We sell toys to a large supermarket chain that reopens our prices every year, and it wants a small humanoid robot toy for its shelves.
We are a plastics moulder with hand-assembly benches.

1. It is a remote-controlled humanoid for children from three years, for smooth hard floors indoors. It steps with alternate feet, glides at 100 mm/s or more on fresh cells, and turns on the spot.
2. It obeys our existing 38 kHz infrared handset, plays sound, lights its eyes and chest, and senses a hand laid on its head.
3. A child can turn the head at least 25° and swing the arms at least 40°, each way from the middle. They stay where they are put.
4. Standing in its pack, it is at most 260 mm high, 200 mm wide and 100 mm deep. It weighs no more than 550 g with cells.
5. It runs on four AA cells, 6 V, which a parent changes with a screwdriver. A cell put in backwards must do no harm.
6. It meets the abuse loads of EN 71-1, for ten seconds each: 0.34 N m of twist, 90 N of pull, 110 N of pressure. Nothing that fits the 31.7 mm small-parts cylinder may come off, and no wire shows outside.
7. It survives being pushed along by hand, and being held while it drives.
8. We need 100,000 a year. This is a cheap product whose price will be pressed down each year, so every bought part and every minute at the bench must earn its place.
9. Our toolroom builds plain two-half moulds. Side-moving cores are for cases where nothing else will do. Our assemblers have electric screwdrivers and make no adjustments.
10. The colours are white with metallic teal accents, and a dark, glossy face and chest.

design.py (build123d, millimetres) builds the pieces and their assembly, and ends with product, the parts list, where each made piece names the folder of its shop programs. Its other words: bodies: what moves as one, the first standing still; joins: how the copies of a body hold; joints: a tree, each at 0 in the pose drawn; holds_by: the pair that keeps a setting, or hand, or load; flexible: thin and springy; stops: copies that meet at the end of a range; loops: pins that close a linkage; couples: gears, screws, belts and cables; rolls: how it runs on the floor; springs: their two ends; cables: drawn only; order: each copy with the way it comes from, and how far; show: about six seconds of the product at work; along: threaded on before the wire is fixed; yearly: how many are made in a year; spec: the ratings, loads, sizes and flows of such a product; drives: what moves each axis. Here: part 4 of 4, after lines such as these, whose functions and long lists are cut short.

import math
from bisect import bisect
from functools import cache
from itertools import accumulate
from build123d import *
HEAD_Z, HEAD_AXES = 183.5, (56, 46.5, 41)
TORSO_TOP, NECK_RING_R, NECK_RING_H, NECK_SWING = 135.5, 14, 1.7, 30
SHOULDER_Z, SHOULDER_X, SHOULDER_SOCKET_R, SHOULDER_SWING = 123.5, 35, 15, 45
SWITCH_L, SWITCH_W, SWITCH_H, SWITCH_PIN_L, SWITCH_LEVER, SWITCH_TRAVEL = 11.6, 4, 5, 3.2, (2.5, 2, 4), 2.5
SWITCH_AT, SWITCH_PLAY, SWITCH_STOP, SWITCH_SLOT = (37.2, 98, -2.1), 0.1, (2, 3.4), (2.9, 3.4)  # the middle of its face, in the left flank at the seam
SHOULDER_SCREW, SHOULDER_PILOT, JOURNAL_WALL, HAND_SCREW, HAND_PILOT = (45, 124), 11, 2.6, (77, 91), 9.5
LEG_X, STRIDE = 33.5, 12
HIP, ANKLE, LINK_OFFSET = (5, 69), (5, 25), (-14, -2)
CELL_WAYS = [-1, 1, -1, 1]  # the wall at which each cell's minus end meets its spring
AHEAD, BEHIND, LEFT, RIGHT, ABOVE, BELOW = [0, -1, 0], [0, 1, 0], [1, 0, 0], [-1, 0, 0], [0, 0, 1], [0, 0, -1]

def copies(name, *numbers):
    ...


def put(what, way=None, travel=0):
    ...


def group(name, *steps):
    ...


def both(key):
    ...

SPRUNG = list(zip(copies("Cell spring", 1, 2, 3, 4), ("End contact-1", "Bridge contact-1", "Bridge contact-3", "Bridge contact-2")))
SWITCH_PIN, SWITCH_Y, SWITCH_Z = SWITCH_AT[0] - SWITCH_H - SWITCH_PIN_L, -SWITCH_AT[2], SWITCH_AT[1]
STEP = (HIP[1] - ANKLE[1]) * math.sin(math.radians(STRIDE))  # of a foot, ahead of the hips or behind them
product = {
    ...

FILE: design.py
    "order": [
        *both("order"),
        group("legs", put("Pelvis-1"), put("@left leg", LEFT, 35), put("@right leg", RIGHT, 35), put(copies("Hip clip", 1, 2), BEHIND, 15), put("Rocker-1", BEHIND, 10)),
        group("crown", put("Crown panel-1"), put("Touch foil-1", BELOW, 20)),
        group("neck", put("Neck collar-1"), put("Neck ring-1", BELOW, 10)),
        group("clamp", put("Speaker clamp-1"), put("Speaker pad-1", BEHIND, 10)),
        group("back of head", put("Head back-1"), put(["Speaker basket-1", "Speaker cone-1"], AHEAD, 45), put("@clamp", AHEAD, 45),
              put(copies("Clamp screw", 1, 2), AHEAD, 45)),
        group("head", put("Head front-1"), put("Visor-1", AHEAD, 30), put("Mouth-1", AHEAD, 25), put("Eye board-1", BEHIND, 35),
              put(copies("Eye screw", 1, 2), BEHIND, 40), put("@left ear", BEHIND, 30), put("@right ear", BEHIND, 30), put("@crown", BEHIND, 35),
              put("@neck", BEHIND, 20), put("@back of head", BEHIND, 40), put(copies("Head screw", 1, 2, 3, 4), BEHIND, 55)),
        *(group(f"contact {spring[-1]}", put(plate), put(spring, ABOVE if way > 0 else BELOW, 8)) for (spring, plate), way in zip(SPRUNG, CELL_WAYS)),
        group("back", put("Torso back-1"), *(put(f"@contact {k}", BEHIND, 25) for k in (1, 2, 3, 4)), put("End contact-2", BEHIND, 25),
              put(["Switch body-1", "Switch lever-1"], AHEAD, 15)),
        # All goes into the front shell, which lies face down with its sockets in view; the leads are plugged in before the back shell goes on
        put("Torso front-1"), put("Chest window-1", AHEAD, 20), put("Belly badge-1", AHEAD, 20), put("Main board-1", BEHIND, 20),
        put(copies("Board screw", 1, 2), BEHIND, 25), put("@legs", BEHIND, 45), put(copies("Pelvis screw", 1, 2), BEHIND, 35),
        put("@left arm", BEHIND, 25), put("@right arm", BEHIND, 25), put("@head", BEHIND, 45), put("@back", BEHIND, 55),
        put(copies("Torso screw", 1, 2, 3, 4), BEHIND, 45), put(copies("Cell", 1, 2, 3, 4), BEHIND, 20),
        # Screw and retainer are put on the door beforehand; the door is then hooked in at its top and swung shut
        put("Screw retainer-1", BEHIND, 10), {"put": ["Battery door-1"], "path": [[0, 0, -2.2], [0, 15, 0]]}, put("Door screw-1", BEHIND, 20),
    ],
    "show": [{"move": {"left shoulder": -SHOULDER_SWING, "right shoulder": SHOULDER_SWING / 2, "neck": -NECK_SWING}, "seconds": 1},
             {"light": True, "move": {"switch": SWITCH_TRAVEL}, "seconds": 0.4},
             *({"move": {"roll": steps * STEP, "left hip": hip}, "seconds": 0.55} for steps, hip in ((1, -STRIDE), (3, STRIDE), (5, -STRIDE), (6, 0))),
             {"move": {"roll": 140}, "seconds": 0.9},
             {"move": {"roll": 0}, "seconds": 1.5}],
    "spec": {"size": [180, 80, 230], "grams": 440, "volts": 6,
             # The use and abuse loads of toys, EN 71-1: 0.34 N m of twist, 90 N of pull and 110 N of pressure, each for ten seconds.
             "loads": [*({"joint": joint, "newton_metres": 0.34} for joint in ("neck", "left shoulder", "right shoulder", "left hip", "right hip")),
                       {"on": "Head front-1", "newtons": 90, "way": ABOVE, "at": [0, 0, HEAD_Z]},
                       {"on": "Left shoe outer-1", "newtons": 90, "way": BELOW, "at": [LEG_X, *ANKLE]},
                       {"on": "Left leg outer-1", "newtons": 90, "way": LEFT, "at": [LEG_X, *HIP]},
                       {"on": "Left hand front-1", "newtons": 90, "way": BELOW, "at": [HAND_SCREW[0], 0, HAND_SCREW[1]]},
                       {"on": "Switch body-1", "newtons": 110, "way": RIGHT, "at": [SWITCH_AT[0], SWITCH_Y, SWITCH_Z]},
                       {"on": "Crown panel-1", "newtons": 110, "way": BELOW, "at": [0, 0, HEAD_Z + HEAD_AXES[1]]}]},
}
